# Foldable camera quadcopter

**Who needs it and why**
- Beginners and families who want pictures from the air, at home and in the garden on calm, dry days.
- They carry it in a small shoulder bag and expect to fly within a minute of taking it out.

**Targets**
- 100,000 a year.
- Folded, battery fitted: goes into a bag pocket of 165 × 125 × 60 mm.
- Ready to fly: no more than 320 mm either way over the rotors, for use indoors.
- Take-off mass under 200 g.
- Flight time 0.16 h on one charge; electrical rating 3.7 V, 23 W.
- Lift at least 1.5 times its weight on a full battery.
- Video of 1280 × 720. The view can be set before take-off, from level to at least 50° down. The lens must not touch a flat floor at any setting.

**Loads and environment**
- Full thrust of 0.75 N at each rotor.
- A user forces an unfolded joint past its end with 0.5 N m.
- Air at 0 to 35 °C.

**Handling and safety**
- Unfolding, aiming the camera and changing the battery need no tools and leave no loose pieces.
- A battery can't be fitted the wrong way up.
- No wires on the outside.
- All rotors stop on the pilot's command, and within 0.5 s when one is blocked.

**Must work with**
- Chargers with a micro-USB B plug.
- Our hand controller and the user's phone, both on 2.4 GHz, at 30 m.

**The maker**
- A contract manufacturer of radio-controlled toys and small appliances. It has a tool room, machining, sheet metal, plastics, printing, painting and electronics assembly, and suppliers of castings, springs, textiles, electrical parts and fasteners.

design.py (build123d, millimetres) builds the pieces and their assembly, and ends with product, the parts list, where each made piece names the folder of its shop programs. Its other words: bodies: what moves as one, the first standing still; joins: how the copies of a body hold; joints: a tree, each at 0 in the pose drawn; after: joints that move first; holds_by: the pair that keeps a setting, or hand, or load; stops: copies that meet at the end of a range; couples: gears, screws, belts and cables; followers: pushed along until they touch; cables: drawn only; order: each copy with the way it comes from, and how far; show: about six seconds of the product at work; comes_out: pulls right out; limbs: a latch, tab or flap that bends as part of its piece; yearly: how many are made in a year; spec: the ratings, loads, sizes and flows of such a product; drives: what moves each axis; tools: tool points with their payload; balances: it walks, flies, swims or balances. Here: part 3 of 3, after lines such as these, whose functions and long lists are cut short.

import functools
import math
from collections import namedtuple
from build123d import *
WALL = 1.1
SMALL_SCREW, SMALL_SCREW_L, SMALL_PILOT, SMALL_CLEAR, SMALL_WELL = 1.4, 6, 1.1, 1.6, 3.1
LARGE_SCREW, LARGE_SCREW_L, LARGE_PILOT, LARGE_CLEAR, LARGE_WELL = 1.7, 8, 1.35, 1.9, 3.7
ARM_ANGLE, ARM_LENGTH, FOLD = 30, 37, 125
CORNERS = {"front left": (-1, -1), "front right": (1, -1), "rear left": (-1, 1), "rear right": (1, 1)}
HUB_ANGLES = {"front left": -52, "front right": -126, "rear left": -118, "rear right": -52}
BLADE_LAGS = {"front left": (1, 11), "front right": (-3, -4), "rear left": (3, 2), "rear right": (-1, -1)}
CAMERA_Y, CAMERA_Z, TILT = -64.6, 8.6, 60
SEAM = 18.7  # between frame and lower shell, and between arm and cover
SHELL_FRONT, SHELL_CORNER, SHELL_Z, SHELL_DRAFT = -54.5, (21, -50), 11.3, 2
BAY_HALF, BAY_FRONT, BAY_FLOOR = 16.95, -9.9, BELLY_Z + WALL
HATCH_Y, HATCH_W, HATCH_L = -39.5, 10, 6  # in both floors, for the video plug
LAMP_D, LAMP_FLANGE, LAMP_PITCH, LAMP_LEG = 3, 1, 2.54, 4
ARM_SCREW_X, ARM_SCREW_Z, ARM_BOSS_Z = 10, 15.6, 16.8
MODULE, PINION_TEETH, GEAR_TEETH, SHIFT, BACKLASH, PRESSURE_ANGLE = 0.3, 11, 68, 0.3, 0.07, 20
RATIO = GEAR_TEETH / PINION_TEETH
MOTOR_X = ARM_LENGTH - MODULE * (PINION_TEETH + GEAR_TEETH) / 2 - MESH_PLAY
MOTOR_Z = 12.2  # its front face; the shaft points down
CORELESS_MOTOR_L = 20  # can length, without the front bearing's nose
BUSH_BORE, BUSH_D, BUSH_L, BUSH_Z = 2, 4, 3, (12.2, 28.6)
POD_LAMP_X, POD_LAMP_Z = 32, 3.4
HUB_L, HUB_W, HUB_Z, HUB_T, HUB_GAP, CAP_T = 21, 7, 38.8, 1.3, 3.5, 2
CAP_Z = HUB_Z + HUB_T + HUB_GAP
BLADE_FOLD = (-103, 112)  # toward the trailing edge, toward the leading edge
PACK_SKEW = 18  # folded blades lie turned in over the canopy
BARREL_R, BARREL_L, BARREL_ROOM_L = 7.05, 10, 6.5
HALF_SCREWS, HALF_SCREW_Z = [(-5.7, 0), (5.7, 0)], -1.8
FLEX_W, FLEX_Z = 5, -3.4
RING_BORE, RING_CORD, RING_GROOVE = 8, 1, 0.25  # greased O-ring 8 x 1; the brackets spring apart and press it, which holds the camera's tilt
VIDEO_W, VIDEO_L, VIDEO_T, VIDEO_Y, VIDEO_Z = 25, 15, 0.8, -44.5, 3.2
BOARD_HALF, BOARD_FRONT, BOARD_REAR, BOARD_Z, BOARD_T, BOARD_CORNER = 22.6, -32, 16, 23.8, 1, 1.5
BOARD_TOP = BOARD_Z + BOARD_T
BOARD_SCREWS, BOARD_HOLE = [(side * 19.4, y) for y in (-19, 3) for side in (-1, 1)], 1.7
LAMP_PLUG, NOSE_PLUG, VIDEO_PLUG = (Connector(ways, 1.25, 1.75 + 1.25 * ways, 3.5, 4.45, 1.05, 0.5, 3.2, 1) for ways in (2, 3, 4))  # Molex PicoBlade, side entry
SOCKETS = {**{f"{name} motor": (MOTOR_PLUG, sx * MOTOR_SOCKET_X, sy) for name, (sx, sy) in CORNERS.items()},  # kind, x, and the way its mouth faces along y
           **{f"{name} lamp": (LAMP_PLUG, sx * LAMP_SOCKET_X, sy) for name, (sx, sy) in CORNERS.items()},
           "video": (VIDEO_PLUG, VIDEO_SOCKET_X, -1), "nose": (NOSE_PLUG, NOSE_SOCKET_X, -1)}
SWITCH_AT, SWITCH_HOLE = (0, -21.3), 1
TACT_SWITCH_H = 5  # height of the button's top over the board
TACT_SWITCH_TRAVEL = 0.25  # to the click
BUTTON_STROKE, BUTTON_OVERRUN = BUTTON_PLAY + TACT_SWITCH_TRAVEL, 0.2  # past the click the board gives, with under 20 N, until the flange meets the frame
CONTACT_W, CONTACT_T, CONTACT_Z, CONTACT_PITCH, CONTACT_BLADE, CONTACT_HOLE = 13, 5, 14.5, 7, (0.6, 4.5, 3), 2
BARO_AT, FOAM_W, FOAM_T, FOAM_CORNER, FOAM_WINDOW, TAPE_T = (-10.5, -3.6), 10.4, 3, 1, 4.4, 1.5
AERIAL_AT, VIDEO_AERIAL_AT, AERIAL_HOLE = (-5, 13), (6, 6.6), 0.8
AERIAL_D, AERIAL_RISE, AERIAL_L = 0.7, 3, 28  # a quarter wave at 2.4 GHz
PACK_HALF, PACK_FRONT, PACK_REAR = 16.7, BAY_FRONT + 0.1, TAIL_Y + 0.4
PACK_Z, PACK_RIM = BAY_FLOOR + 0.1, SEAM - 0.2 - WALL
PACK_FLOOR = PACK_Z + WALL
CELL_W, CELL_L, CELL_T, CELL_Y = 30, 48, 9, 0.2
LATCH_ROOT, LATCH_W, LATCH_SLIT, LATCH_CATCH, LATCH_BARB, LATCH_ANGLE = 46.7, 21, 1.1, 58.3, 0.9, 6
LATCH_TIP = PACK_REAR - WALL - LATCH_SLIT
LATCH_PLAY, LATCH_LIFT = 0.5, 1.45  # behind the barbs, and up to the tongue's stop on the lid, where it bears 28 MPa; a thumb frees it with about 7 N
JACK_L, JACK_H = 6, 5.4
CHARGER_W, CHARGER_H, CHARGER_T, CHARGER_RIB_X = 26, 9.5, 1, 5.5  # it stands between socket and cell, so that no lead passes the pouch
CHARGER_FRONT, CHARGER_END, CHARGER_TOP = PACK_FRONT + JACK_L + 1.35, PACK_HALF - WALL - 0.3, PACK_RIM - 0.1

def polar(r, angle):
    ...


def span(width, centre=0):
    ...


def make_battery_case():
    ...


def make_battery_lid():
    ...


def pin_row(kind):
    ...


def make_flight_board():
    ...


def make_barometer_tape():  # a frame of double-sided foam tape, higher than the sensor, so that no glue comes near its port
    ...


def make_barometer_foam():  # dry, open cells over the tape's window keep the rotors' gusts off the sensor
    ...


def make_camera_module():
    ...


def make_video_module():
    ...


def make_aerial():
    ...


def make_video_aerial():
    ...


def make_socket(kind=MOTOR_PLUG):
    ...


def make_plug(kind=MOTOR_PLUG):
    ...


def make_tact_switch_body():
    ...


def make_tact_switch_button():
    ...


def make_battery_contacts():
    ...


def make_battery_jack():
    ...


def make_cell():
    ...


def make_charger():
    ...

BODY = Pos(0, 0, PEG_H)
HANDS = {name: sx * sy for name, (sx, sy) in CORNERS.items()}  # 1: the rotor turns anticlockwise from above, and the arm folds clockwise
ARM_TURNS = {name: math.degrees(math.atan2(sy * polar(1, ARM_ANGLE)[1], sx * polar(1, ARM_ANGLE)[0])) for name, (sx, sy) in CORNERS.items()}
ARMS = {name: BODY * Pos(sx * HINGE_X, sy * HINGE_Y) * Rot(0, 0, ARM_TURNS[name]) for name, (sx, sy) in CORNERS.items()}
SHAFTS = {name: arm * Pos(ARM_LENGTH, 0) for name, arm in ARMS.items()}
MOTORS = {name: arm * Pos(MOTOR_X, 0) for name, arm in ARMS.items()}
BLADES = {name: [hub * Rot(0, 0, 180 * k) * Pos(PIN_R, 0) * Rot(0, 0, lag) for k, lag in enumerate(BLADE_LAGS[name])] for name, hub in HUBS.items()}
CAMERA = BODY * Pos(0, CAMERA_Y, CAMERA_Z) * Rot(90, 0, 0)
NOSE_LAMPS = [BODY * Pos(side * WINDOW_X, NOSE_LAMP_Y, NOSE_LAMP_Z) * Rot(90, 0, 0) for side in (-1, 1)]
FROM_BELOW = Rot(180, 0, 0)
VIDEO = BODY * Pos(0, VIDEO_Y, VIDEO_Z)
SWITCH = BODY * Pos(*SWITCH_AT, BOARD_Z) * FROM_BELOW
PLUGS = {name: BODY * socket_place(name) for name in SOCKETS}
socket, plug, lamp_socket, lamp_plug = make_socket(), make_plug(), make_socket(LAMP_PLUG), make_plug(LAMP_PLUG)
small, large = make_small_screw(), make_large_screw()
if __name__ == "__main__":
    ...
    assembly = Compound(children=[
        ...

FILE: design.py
        *[CAMERA * Pos(x, y, HALF_SCREW_Z) * FROM_BELOW * small for x, y in HALF_SCREWS],  # Camera screw
        CAMERA * make_camera_module(),  # Camera module-1
        VIDEO * make_video_module(),  # Video module-1
        VIDEO * Pos(*VIDEO_AERIAL_AT, VIDEO_T) * make_video_aerial(),  # Video aerial-1
        BODY * Pos(0, 0, BOARD_Z) * make_flight_board(),  # Flight board-1
        BODY * Pos(*AERIAL_AT, BOARD_TOP) * make_aerial(),  # Aerial-1
        *[BODY * Pos(x, y, BOARD_TOP) * small for x, y in BOARD_SCREWS],  # Board screw
        BODY * Pos(*BARO_AT, BOARD_TOP) * make_barometer_tape(),  # Barometer tape-1
        BODY * Pos(*BARO_AT, BOARD_TOP + TAPE_T) * make_barometer_foam(),  # Barometer foam-1
        *[PLUGS[f"{name} motor"] * socket for name in CORNERS],  # Socket
        *[PLUGS[f"{name} motor"] * plug for name in CORNERS],  # Plug
        *[PLUGS[f"{name} lamp"] * lamp_socket for name in CORNERS],  # Lamp socket
        *[PLUGS[f"{name} lamp"] * lamp_plug for name in CORNERS],  # Lamp plug
        PLUGS["video"] * make_socket(VIDEO_PLUG),  # Video socket-1
        PLUGS["video"] * make_plug(VIDEO_PLUG),  # Video plug-1
        PLUGS["nose"] * make_socket(NOSE_PLUG),  # Nose socket-1
        PLUGS["nose"] * make_plug(NOSE_PLUG),  # Nose plug-1
        SWITCH * make_tact_switch_body(),  # Switch body-1
        SWITCH * make_tact_switch_button(),  # Switch knob-1
        BODY * make_battery_contacts(),  # Battery contacts-1
        BODY * make_battery_case(),  # Battery case-1
        BODY * make_battery_lid(),  # Battery lid-1
        BODY * make_battery_jack(),  # Battery jack-1
        BODY * Pos(0, CELL_Y, PACK_FLOOR) * make_cell(),  # Cell-1
        BODY * make_charger(),  # Charger-1
    ])


# ---------------------------------------------------------------- leads

MOTOR_LEAD, VIDEO_LEAD, LAMP_LEAD, CELL_LEAD = 0.75, 0.7, 0.5, 2  # the motors come with thin-walled AWG 26, 120 long, cut to 85 in front and 95 at the rear, too short for another arm's socket; in the pack it is AWG 18
FLEX_T = 0.2
LEAD_LANE, LEAD_Z = 0.42, 25.6
NOSE_LEAD_Y = -51  # ahead of the canopy's bosses
FLEX_LOOP_Y, FLEX_LOOP_Z = (CAMERA_Y + 8, -53), 10  # slack for the tilt


def xyz(vector):
    return [round(v, 3) for v in Vector(vector)]


def spot(place, *point):
    return (place * Pos(*point)).position


def lead(d, colour, corners, radius=None):
    """A lead along straight runs between (body, point), with a bend at each corner."""
    radius = radius or 3.4 * d
    points = [Vector(p) for _, p in corners]
    ways = [(b - a).normalized() for a, b in zip(points, points[1:])]
    through = [[corners[0][0], xyz(points[0]), xyz(ways[0])]]
    for (body, _), point, before, after in zip(corners[1:], points[1:], ways, ways[1:]):
        reach = max(radius * math.tan(math.radians(before.get_angle(after)) / 2), 0.4)
        through += [[body, xyz(point - before * reach), xyz(before)], [body, xyz(point + after * reach), xyz(after)]]
    through.append([corners[-1][0], xyz(points[-1]), xyz(ways[-1])])
    return {"d": d, "finish": f"{colour} plastic", "through": [a for a, b in zip(through, [*through[1:], None]) if not b or math.dist(a[1], b[1]) > 0.2]}


def at_plug(name, pin, out=0):
    kind = SOCKETS[name][0]
    return spot(PLUGS[name], pin_row(kind)[pin], kind.mouth + kind.out + out, kind.height / 2)


def arm_leads(name):
    """Motor and lamp pairs: along the arm, round the hinge post on the side that unwinds as it folds, up through the pivot and along the upper cheek, each to its own plug."""
    hand, (_, sy), leads = HANDS[name], CORNERS[name], []
    local = lambda x, y, z: spot(ARMS[name], x, hand * y, z)
    motor_colours = ("black", "white") if hand > 0 else ("blue", "red")  # minus and plus, in the same ways of every plug
    for pole, side, level in ((0, -1, 1), (1, 1, 1), (0, -1, -1), (1, 1, -1)):
        if level > 0:
            plug, pin, out = f"{name} motor", pole if hand > 0 else 1 - pole, 2.7
            rear, down = MOTOR_Z + CORELESS_MOTOR_L, (MOTOR_X - 4.5, side * 1.2)
            start = [(MOTOR_X + 0.3, side * 1.2, rear - 0.4), (MOTOR_X + 0.3, side * 1.2, rear + 1.8), (*down, rear + 1.8), (*down, 20.6), (15.5, side * 0.9 - 0.6, 20.4)]
        else:
            plug, pin, out = f"{name} lamp", pole, 4.5
            legs, up = side * LAMP_PITCH / 2, MOTOR_X - 5.1
            start = [(POD_LAMP_X - LAMP_LEG, legs, POD_LAMP_Z), (up, legs, POD_LAMP_Z), (up, side * 0.6, 19.2), (15.5, side * 0.5 - 0.6, 19.4)]
        lane = lambda x, y, z: local(x + level * LEAD_LANE * 0.9, y + side * LEAD_LANE, z + level * LEAD_LANE * 0.9)
        in_arm = [*(local(*p) for p in start), lane(ARM_SCREW_X + 1.2, -3.05, 19.9), lane(ARM_SCREW_X - 2.5, -3.05, 19.9), lane(4, -2.6, 17.4)]
        in_frame = [lane(0, -3.3, 17.2), lane(-2.8, -1.8, 17.9), lane(-3.2, 0, 21), lane(-3.2, 0, LEAD_Z), lane(-24, 0, LEAD_Z), at_plug(plug, pin, out if sy < 0 else 9), at_plug(plug, pin)]
        colour = (motor_colours if level > 0 else ("orange", "grey"))[pin]
        leads.append(lead(MOTOR_LEAD if level > 0 else LAMP_LEAD, colour, [*((f"{name} arm", p) for p in in_arm), *(("frame", p) for p in in_frame)], 3.1 * MOTOR_LEAD if level > 0 else None))
    return leads


def body_leads():
    on, leads = (lambda body, *points: [(body, spot(BODY, *p)) for p in points]), []
    for pin, colour in enumerate(("red", "black", "yellow", "white")):
        plug = at_plug("video", pin)
        leads.append(lead(VIDEO_LEAD, colour, [("frame", plug), ("frame", (plug.X, HATCH_Y, plug.Z)), *on("frame", (plug.X, HATCH_Y, VIDEO_Z + VIDEO_T))]))
    for place, plus in zip(NOSE_LAMPS, (0, 2)):  # their returns share the middle way
        for leg, pin, colour, y in zip(span(LAMP_PITCH), (plus, 1), ("orange", "grey"), span(0.8, NOSE_LEAD_Y)):
            plug, end = at_plug("nose", pin), spot(place, leg, 0, -LAMP_LEG)
            leads.append(lead(LAMP_LEAD, colour, [("frame", p) for p in (plug, (plug.X, y, plug.Z), (end.X, y, end.Z), end)]))
    flex_z, socket_z = CAMERA_Z + FLEX_Z, VIDEO_Z + VIDEO_T + 0.5
    rise, fall = FLEX_LOOP_Y
    for x in span(FLEX_W - 1):
        leads.append(lead(FLEX_T, "amber", [*on("camera", (x, CAMERA_Y, flex_z), (x, rise, flex_z)),
                                            *on("frame", (x, rise, FLEX_LOOP_Z), (x, fall, FLEX_LOOP_Z), (x, fall, socket_z), (x, VIDEO_Y - VIDEO_L / 2 + 0.5, socket_z))]))
    tab_z = PACK_FLOOR + CELL_T / 2
    for side, colour in ((-1, "red"), (1, "black")):
        x = side * CONTACT_PITCH / 2
        leads.append(lead(CELL_LEAD, colour, on("battery", (side * 8, CELL_Y, tab_z), (side * 8, CHARGER_FRONT + CHARGER_T, tab_z))))
        leads.append(lead(CELL_LEAD, colour, on("battery", (x, CHARGER_FRONT, CONTACT_Z), (x, PACK_FRONT + JACK_L, CONTACT_Z))))
    return leads


# ---------------------------------------------------------------- product

BLACK, GLOSS, BLADE_BLACK = "#2b2928 plastic", "#1e1d1d plastic", "#33302e plastic"
MOTOR = (f"coreless motor 8.5 x 20, shaft 1, 3.7 V, 59000 rpm, with brass pinion, module {MODULE}, {PINION_TEETH} teeth; "
         "in pairs, seen on the shaft's end one clockwise (red and blue leads) and one anticlockwise (white and black leads)")
TACT = "tactile switch 6 x 6 x 5, through-hole, 3.1 N"
UP, DOWN = [0, 0, 1], [0, 0, -1]
NUMBERS = {name: k + 1 for k, name in enumerate(CORNERS)}
BLADE_COPIES = {name: [f"Blade {'CCW' if HANDS[name] > 0 else 'CW'}-{2 * (sy > 0) + k}" for k in (1, 2)] for name, (_, sy) in CORNERS.items()}
BLADE_JOINTS = {name: [f"{name} blade {k}" for k in (1, 2)] for name in CORNERS}
COVERS = {name: f"Arm cover{'' if HANDS[name] > 0 else ' B'}-{1 + (sy > 0)}" for name, (_, sy) in CORNERS.items()}
MATES = {**{f"{name} motor": (f"Socket-{n}", f"Plug-{n}") for name, n in NUMBERS.items()}, **{f"{name} lamp": (f"Lamp socket-{n}", f"Lamp plug-{n}") for name, n in NUMBERS.items()},
         "nose": ("Nose socket-1", "Nose plug-1"), "video": ("Video socket-1", "Video plug-1")}
PACK = ["Battery case-1", "Battery lid-1", "Battery jack-1", "Cell-1", "Charger-1"]


def made(name, material, finish, **more):
    return {name: {"folder": name.lower().replace(" ", "_"), "material": material, "finish": finish, **more}}


def copies(piece, *numbers):
    return [f"{piece}-{n}" for n in numbers]


def foot_screws(n):
    return copies("Foot screw", 3 * n - 2, 3 * n - 1, 3 * n)


def put(what, way=None, travel=None, **more):
    return {"put": [what] if isinstance(what, str) else what, **({"from": way, "travel": travel} if way else {}), **more}


def plug_in(name):
    kind, _, way = SOCKETS[name]
    return put(MATES[name][1], path=[[0, way * (kind.depth + 0.7), 0], [0, 0, 10]])


def packed(name):
    """Joint values that lay a rotor's hub across its arm and both blades back along it."""
    hand = HANDS[name]
    turn = (hand * (ARM_TURNS[name] + 90 - HUB_ANGLES[name]) + 90) % 180 - 90
    back = lambda blade: hand * ((ARM_TURNS[name] + 180 + hand * PACK_SKEW - blade.orientation.Z - hand * turn + 180) % 360 - 180)
    return {f"{name} rotor": round(turn), **{joint: round(back(blade)) for joint, blade in zip(BLADE_JOINTS[name], BLADES[name])}}


def corner_joints(name):
    hand, axis = HANDS[name], [0, 0, HANDS[name]]
    return [
        {"name": f"{name} fold", "type": "hinge", "on": "frame", "moves": f"{name} arm", "at": xyz(spot(ARMS[name], 0, 0, SEAM)), "axis": [0, 0, -hand], "range": [0, FOLD],
         "after": PACKED, "holds_by": [f"Detent-{NUMBERS[name]}", COVERS[name]]},
        {"name": f"{name} rotor", "type": "hinge", "on": f"{name} arm", "moves": f"{name} rotor", "at": xyz(spot(SHAFTS[name], 0, 0, SEAM)), "axis": axis},
        {"name": f"{name} motor", "type": "hinge", "on": f"{name} arm", "moves": f"{name} motor", "at": xyz(spot(MOTORS[name], 0, 0, SEAM)), "axis": axis},
        *({"name": joint, "type": "hinge", "on": f"{name} rotor", "moves": joint, "at": xyz(spot(place, 0, 0, CAP_Z - HUB_GAP / 2)), "axis": axis, "range": [end - hand * lag for end in BLADE_FOLD]}
          for joint, place, lag in zip(BLADE_JOINTS[name], BLADES[name], BLADE_LAGS[name]))]


def corner_bodies(name):
    n = NUMBERS[name]
    return {f"{name} arm": [*(f"{p}-{n}" for p in ("Arm", "Cover screw", "Foot", "Pod lamp", "Motor can")), COVERS[name], *copies("Bush", 2 * n - 1, 2 * n), *foot_screws(n)],
            f"{name} rotor": [f"{p}-{n}" for p in ("Rotor shaft", "Main gear", "Hub", "Hub cap", "Hub screw")],
            f"{name} motor": [f"Motor shaft-{n}", f"Pinion-{n}"],
            **{joint: [blade] for joint, blade in zip(BLADE_JOINTS[name], BLADE_COPIES[name])}}


def corner_joins(n):
    return [[f"Motor can-{n}", f"Arm-{n}", "press"], [f"Bush-{2 * n - 1}", f"Arm-{n}", "press"], [f"Bush-{2 * n}", f"Arm-{n}", "press"], [f"Pinion-{n}", f"Motor shaft-{n}", "press"],
            [f"Main gear-{n}", f"Rotor shaft-{n}", "press"], [f"Hub-{n}", f"Rotor shaft-{n}", "press"], [f"Pod lamp-{n}", f"Foot-{n}", "glue"], [f"Detent-{n}", "Lower shell-1", "press"]]


def arm_steps(name):
    """The hub is pressed on while the pod is still open and the shaft's head stands on an anvil. The lamp's leads are laid in the open cover, and both plugs pass the root's bore."""
    n = NUMBERS[name]
    *ear_screws, leg_screw = foot_screws(n)
    return [{"group": f"shaft {n}", "steps": [put(f"Rotor shaft-{n}"), put(f"Main gear-{n}", UP, 32)]},
            {"group": f"foot {n}", "steps": [put(f"Foot-{n}"), put(f"Pod lamp-{n}", UP, 10), put(COVERS[name], UP, 8), put(leg_screw, DOWN, 14)]},
            {"group": f"arm {n}", "steps": [
                put(f"Arm-{n}"), put(f"Bush-{2 * n - 1}", DOWN, 10), put(f"Bush-{2 * n}", UP, 10), put([f"Motor can-{n}", f"Motor shaft-{n}", f"Pinion-{n}"], DOWN, 28),
                put(f"@shaft {n}", DOWN, 34), put(f"Hub-{n}", UP, 10), put(f"@foot {n}", DOWN, 14), put([f"Cover screw-{n}", *ear_screws], DOWN, 18)]}]


PACKED = {joint: value for name in CORNERS for joint, value in packed(name).items()}
FOUR = (1, 2, 3, 4)
SMALL, LARGE = f"TAPPING {SMALL_SCREW}x{SMALL_SCREW_L}", f"TAPPING {LARGE_SCREW}x{LARGE_SCREW_L}"

product = {
    "name": "Folding camera quadcopter",
    "yearly": 100000,
    "balances": True,
    "pieces": {
        **made("Frame", "ABS", GLOSS), **made("Lower shell", "ABS", GLOSS), **made("Canopy", "ABS", BLACK), **made("Nose fascia", "ABS", BLACK),
        **made("Nose window", "PC", "#e6dcd8 plastic"), **made("Power button", "ABS", BLACK), **made("Detent", "acetal (POM)", "black plastic", flexible=True),
        **made("Arm", "PC-ABS", GLOSS), **made("Arm cover", "ABS", GLOSS), **made("Arm cover B", "ABS", GLOSS), **made("Foot", "PC", "#2a221e translucent plastic"),
        **made("Main gear", "acetal (POM)", "white plastic"), **made("Rotor shaft", "stainless steel 420", "stainless steel"),
        **made("Hub", "PA6-GF30", GLOSS), **made("Hub cap", "ABS", BLACK), **made("Blade CCW", "PP", BLADE_BLACK), **made("Blade CW", "PP", BLADE_BLACK),
        **made("Camera mount", "ABS", GLOSS), **made("Camera cheek", "ABS", GLOSS), **made("Camera front", "ABS", GLOSS), **made("Camera back", "ABS", GLOSS),
        **made("Flight board", "FR4", "green"), **made("Barometer tape", "foam", "white foam"), **made("Barometer foam", "foam", "dark grey foam"),
        **made("Battery case", "ABS", GLOSS), **made("Battery lid", "ABS", GLOSS),
        **{name: {"bought": SMALL, "finish": "nickel"} for name in ("Hub screw", "Board screw")},
        **{name: {"bought": SMALL, "finish": "blackened steel"} for name in ("Cover screw", "Foot screw", "Cheek screw", "Camera screw")},
        **{name: {"bought": LARGE, "finish": "blackened steel"} for name in ("Hinge screw", "Body screw", "Mount screw")},
        **{name: {"bought": "LED 3"} for name in ("Nose lamp", "Pod lamp")},
        "Motor can": {"bought": MOTOR, "material": "steel, nickel plated", "finish": "nickel", "grams": 5.47},
        "Motor shaft": {"bought": MOTOR, "material": "stainless steel", "finish": "steel", "grams": 0.18},
        "Pinion": {"bought": MOTOR, "material": "brass C360", "finish": "brass", "grams": 0.2},
        "Bush": {"bought": f"sintered bronze bush {BUSH_BORE} x {BUSH_D} x {BUSH_L}", "material": "sintered bronze", "finish": "bronze", "grams": 0.19},
        "Friction ring": {"bought": f"ORING {RING_BORE}x{RING_CORD}"},
        "Camera module": {"bought": "camera module 2 MP, 1280 x 720, 8 x 8, with lens and flex", "material": "plastic and glass", "finish": "#0c0c10 plastic", "grams": 0.8},
        "Video module": {"bought": "WiFi video module 2.4 GHz, 720p, 3.7 V 1 W", "material": "FR4", "finish": "blue", "grams": 2.2},
        **{name: {"bought": f"insulated aerial wire {AERIAL_D} x {AERIAL_RISE + AERIAL_L}{shape}", "material": "tinned copper", "finish": "white plastic", "grams": 0.05}
           for name, shape in (("Aerial", ""), ("Video aerial", ", bent to an L"))},
        "Socket": {"bought": "JST EH socket S2B-EH, 2 ways, 3 A", "material": "PA6", "finish": "white plastic", "grams": 0.2},
        "Plug": {"bought": "JST EH plug EHR-2, 2 ways, 3 A", "material": "PA6", "finish": "white plastic", "grams": 0.15},
        **{f"{use} {half}": {"bought": f"Molex PicoBlade {half} {series}-0{kind.ways}{end}, {kind.ways} ways, 1 A", "material": "PA6", "finish": "white plastic", "grams": round(0.025 * kind.ways, 2)}
           for use, kind in (("Lamp", LAMP_PLUG), ("Nose", NOSE_PLUG), ("Video", VIDEO_PLUG)) for half, series, end in (("socket", 53048, "10"), ("plug", 51021, "00"))},
        "Switch body": {"bought": TACT, "material": "pa6", "finish": "black plastic", "grams": 0.25},
        "Switch knob": {"bought": TACT, "material": "pom", "finish": "grey plastic", "grams": 0.034},
        "Battery contacts": {"bought": "battery blade connector, 2 poles, 15 A, board side", "material": "PA6 and plated brass", "finish": "black plastic", "grams": 1.4},
        "Battery jack": {"bought": "battery blade socket, 2 poles, 15 A, pack side", "material": "PA6 and plated brass", "finish": "black plastic", "grams": 0.8},
        "Cell": {"bought": "lithium polymer pouch cell 903048, 3.7 V, 1200 mAh, 25 C", "material": "cell in aluminium foil", "finish": "aluminium", "grams": 26},
        "Charger": {"bought": "1S protection and charging module with thermistor, 15 A, 0.7 A charge, micro-USB", "material": "FR4", "finish": "blue", "grams": 1.5},
    },
    "bodies": {
        "frame": ["Frame-1"],
        **{body: parts for name in CORNERS for body, parts in corner_bodies(name).items()},
        "camera": ["Camera front-1", "Camera back-1", "Camera module-1", *copies("Camera screw", 1, 2)],
        "battery": PACK,
        "button": ["Power button-1"],
        "switch": ["Switch knob-1"],
    },
    "joins": [
        *(join for n in FOUR for join in corner_joins(n)),
        *([f"Nose window-{n}", "Nose fascia-1", "glue"] for n in (1, 2)), *([f"Nose lamp-{n}", "Frame-1", "glue"] for n in (1, 2)),
        ["Camera module-1", "Camera front-1", "glue"], ["Video module-1", "Camera mount-1", "glue"], ["Aerial-1", "Flight board-1", "solder"], ["Video aerial-1", "Video module-1", "solder"],
        *([socket, "Flight board-1", "solder"] for socket, _ in MATES.values()),
        *([plug, socket, "press"] for socket, plug in MATES.values()),  # a plug holds by its sprung contacts and a friction lock, and pulls out by hand
        ["Switch body-1", "Flight board-1", "solder"], ["Battery contacts-1", "Flight board-1", "solder"],
        ["Barometer tape-1", "Flight board-1", "glue"], ["Barometer foam-1", "Barometer tape-1", "glue"],
        *([part, "Battery case-1", "glue"] for part in PACK[1:]),
    ],
    "joints": [
        *(joint for name in CORNERS for joint in corner_joints(name)),
        {"name": "tilt", "type": "hinge", "on": "frame", "moves": "camera", "at": xyz(CAMERA.position), "axis": [1, 0, 0], "range": [0, TILT], "holds_by": ["Friction ring-1", "Camera front-1"]},
        {"name": "battery", "type": "slide", "on": "frame", "moves": "battery", "at": xyz(spot(BODY, 0, BAY_FRONT, CONTACT_Z)), "axis": [0, 1, 0], "range": [0, 76], "comes_out": True, "after": {"latch": LATCH_ANGLE}},
        {"name": "button", "type": "slide", "on": "frame", "moves": "button", "at": xyz(spot(BODY, *SWITCH_AT, SHELL_Z)), "axis": UP, "range": [0, BUTTON_STROKE]},
        {"name": "switch", "type": "slide", "on": "frame", "moves": "switch", "at": xyz(spot(SWITCH, 0, 0, TACT_SWITCH_H)), "axis": UP, "range": [0, TACT_SWITCH_TRAVEL]},
    ],
    "limbs": [{"name": "latch", "of": "Battery case-1", "box": [[-LATCH_W / 2 - 0.5, LATCH_ROOT, PACK_Z - 3], [LATCH_W / 2 + 0.5, LATCH_TIP + 0.5, PACK_RIM - LATCH_LIFT + 0.3]],
               "at": xyz(spot(BODY, 0, LATCH_ROOT, PACK_Z + WALL / 2)), "axis": [1, 0, 0], "range": [0, LATCH_ANGLE]}],
    "stops": [
        *({"joint": f"{name} fold", "at": end, "between": [cover, "Lower shell-1"]} for name, cover in COVERS.items() for end in (0, FOLD)),
        *({"joint": f"{name} fold", "at": 0, "between": [f"Arm-{n}", "Frame-1"]} for name, n in NUMBERS.items()),
        *({"joint": "tilt", "at": end, "between": [half, "Camera cheek-1"]} for end, half in ((0, "Camera front-1"), (TILT, "Camera back-1"))),
        {"joint": "battery", "at": 0, "between": ["Battery case-1", "Lower shell-1"]},
        {"joint": "button", "at": 0, "between": ["Power button-1", "Lower shell-1"]},
        {"joint": "button", "at": BUTTON_STROKE, "between": ["Power button-1", "Frame-1"]},  # the range ends at the click, and they meet after the overrun
    ],
    "followers": [{"joint": "switch", "between": ["Switch knob-1", "Power button-1"], "toward": -1}],
    "couples": [{"follows": f"{name} motor", "drive": f"{name} rotor", "ratio": -RATIO, "between": [f"Pinion-{n}", f"Main gear-{n}"]} for name, n in NUMBERS.items()],
    # A motor has 0.6 N mm/A and 0.29 ohm, and takes 0.23 A running free. It gives 0.94 N mm at 1.8 A and 1.66 at the 3 A limit; through 6.2 : 1 at 90 % that is 5.2 and 9.2 N mm.
    # At the 174 g that the pieces weigh, a rotor hovers at 5,450 rpm on 4.6 N mm, 1.6 A and 2.6 V. Behind 0.04 ohm of pack and fuse and 0.08 of each branch, the four lift
    #   2.9 N on a cell of 4.2 V (7,200 rpm, 2.6 A each), 2.4 N on 3.7 V (6,500 rpm) and 2.2 N on 3.5 V.
    "drives": [{"joint": f"{name} rotor", "by": [f"Motor can-{n}", f"Motor shaft-{n}"], "rated": 0.0052, "peak": 0.0092, "speed": 39000} for name, n in NUMBERS.items()],
    "tools": [{"on": "Camera front-1", "at": xyz(spot(CAMERA, 0, 0, BARREL_L)), "payload_kg": 0}],  # the lens; no payload is rated
    # Rails: VBAT, 3.7 V and 12.5 A at most, from the cell through the pack's 15 A protection, the blade contacts J1 and the 15 A fuse F1; 3.0 V, 60 mA, from regulator U5
    #   for the controller U1, the inertial sensor U2, the barometer U3 and the radio U4, all on the board; VIDEO, 3.7 V and 0.3 A, switched from VBAT by Q6;
    #   AMPS, 3.0 V and 2 mA for the amplifiers U6 to U9, switched from the regulator by Q7.
    # Motors: low-side transistors Q1 to Q4 with flyback diodes, J2 to J5, each with plus (red or white) on pin 1 and minus (blue or black) on pin 2. No brakes, no encoders.
    #   A motor hangs shaft down and has its rotor's hand: anticlockwise (white and black) front left and rear right, clockwise (red and blue) front right and rear left.
    #   The transistors bear a blocked motor's 10 A; U1 reads each current at the shunts R41 to R44 through U6 to U9, holds it to the plugs' 3 A, and stops all four when one stays there for 0.2 s.
    # Lamps, 15 mA each: Q5, J9 to J12 for the pods and J7 for the nose. Video module: J6, supply and serial link; camera: its flex. Each use has a plug of its own size.
    # Power button: SW1 to U1, which turns Q6 and Q7 off before it sleeps. The emergency stop is a radio command that turns Q1 to Q4 off; pull-downs keep them off in reset.
    "cables": [*(wire for name in CORNERS for wire in arm_leads(name)), *body_leads()],
    "order": [
        *(step for name in CORNERS for step in arm_steps(name)),
        {"group": "board", "steps": [put("Flight board-1"), put([socket for socket, _ in MATES.values()], UP, 6), put(["Switch body-1", "Switch knob-1"], DOWN, 6), put("Battery contacts-1", DOWN, 6),
                                     put(["Barometer tape-1", "Aerial-1"], UP, 6), put("Barometer foam-1", UP, 6)]},
        {"group": "fascia", "steps": [put("Nose fascia-1"), put(copies("Nose window", 1, 2), UP, 8)]},
        {"group": "cheek 1", "steps": [put("Camera cheek-1"), put("Friction ring-1", [1, 0, 0], 5)]},
        {"group": "cheek 2", "steps": [put("Camera cheek-2"), put("Friction ring-2", [-1, 0, 0], 5)]},
        {"group": "camera", "steps": [put("Camera front-1"), put("Camera module-1", [0, 1, 0], 12), put("Camera back-1", [0, 1, 0], 6), put(copies("Camera screw", 1, 2), [0, 1, 0], 12),
                                      put("@cheek 1", [-1, 0, 0], 6), put("@cheek 2", [1, 0, 0], 6)]},
        {"group": "mount", "steps": [put("Camera mount-1"), put("Video module-1", UP, 12), put("Video aerial-1", UP, 8),
                                     put("@camera", [0, *(round(v, 4) for v in polar(1, 90 + TILT / 2))], 20), put("Cheek screw-1", [-1, 0, 0], 10), put("Cheek screw-2", [1, 0, 0], 10)]},
        {"group": "shell", "steps": [put("Lower shell-1"), put(copies("Detent", *FOUR), UP, 10), put("@mount", DOWN, 16), put(copies("Mount screw", 1, 2), DOWN, 20)]},
        {"group": "pack", "steps": [put("Battery case-1"), put(["Cell-1", "Battery jack-1", "Charger-1"], UP, 14), put("Battery lid-1", UP, 4)]},
        put("Frame-1"), put("@board", UP, 22), put(copies("Board screw", *FOUR), UP, 12), put(copies("Nose lamp", 1, 2), UP, 10), put("@fascia", UP, 14),
        # The body is closed upside down, in a nest that carries the pods; the video plug stands up through the hatches.
        *(put(f"@arm {n}", DOWN, 24) for n in FOUR), put("Power button-1", DOWN, 6), put("@shell", DOWN, 24), put(copies("Hinge screw", *FOUR), DOWN, 24),
        *(plug_in(name) for name in MATES), put("Canopy-1", UP, 20), put(copies("Body screw", *FOUR), DOWN, 28), put("@pack", [0, 1, 0], 76),
        *(put(blades, UP, 14) for blades in BLADE_COPIES.values()), put(copies("Hub cap", *FOUR), UP, 5), put(copies("Hub screw", *FOUR), UP, 8),
    ],
    "show": [
        {"light": True, "seconds": 0.3},
        {"move": {"tilt": 45}, "seconds": 0.7},
        {"move": {f"{name} rotor": 720 for name in CORNERS}, "seconds": 2.4, "steady": True},
        {"move": {"tilt": 0, **{joint: value + 720 * joint.endswith("rotor") for joint, value in PACKED.items()}}, "seconds": 1},
        {"move": {f"{name} fold": FOLD for name in CORNERS}, "seconds": 1.6},
    ],
    "spec": {"grams": 174, "volts": 3.7, "watts": 23, "run_hours": 0.16,
             "loads": [{"on": "Hub cap-1", "newtons": 0.75, "way": UP}, {"joint": "front left fold", "newton_metres": 0.5}]},  # full thrust, and a thumb that forces an arm past its stop
}
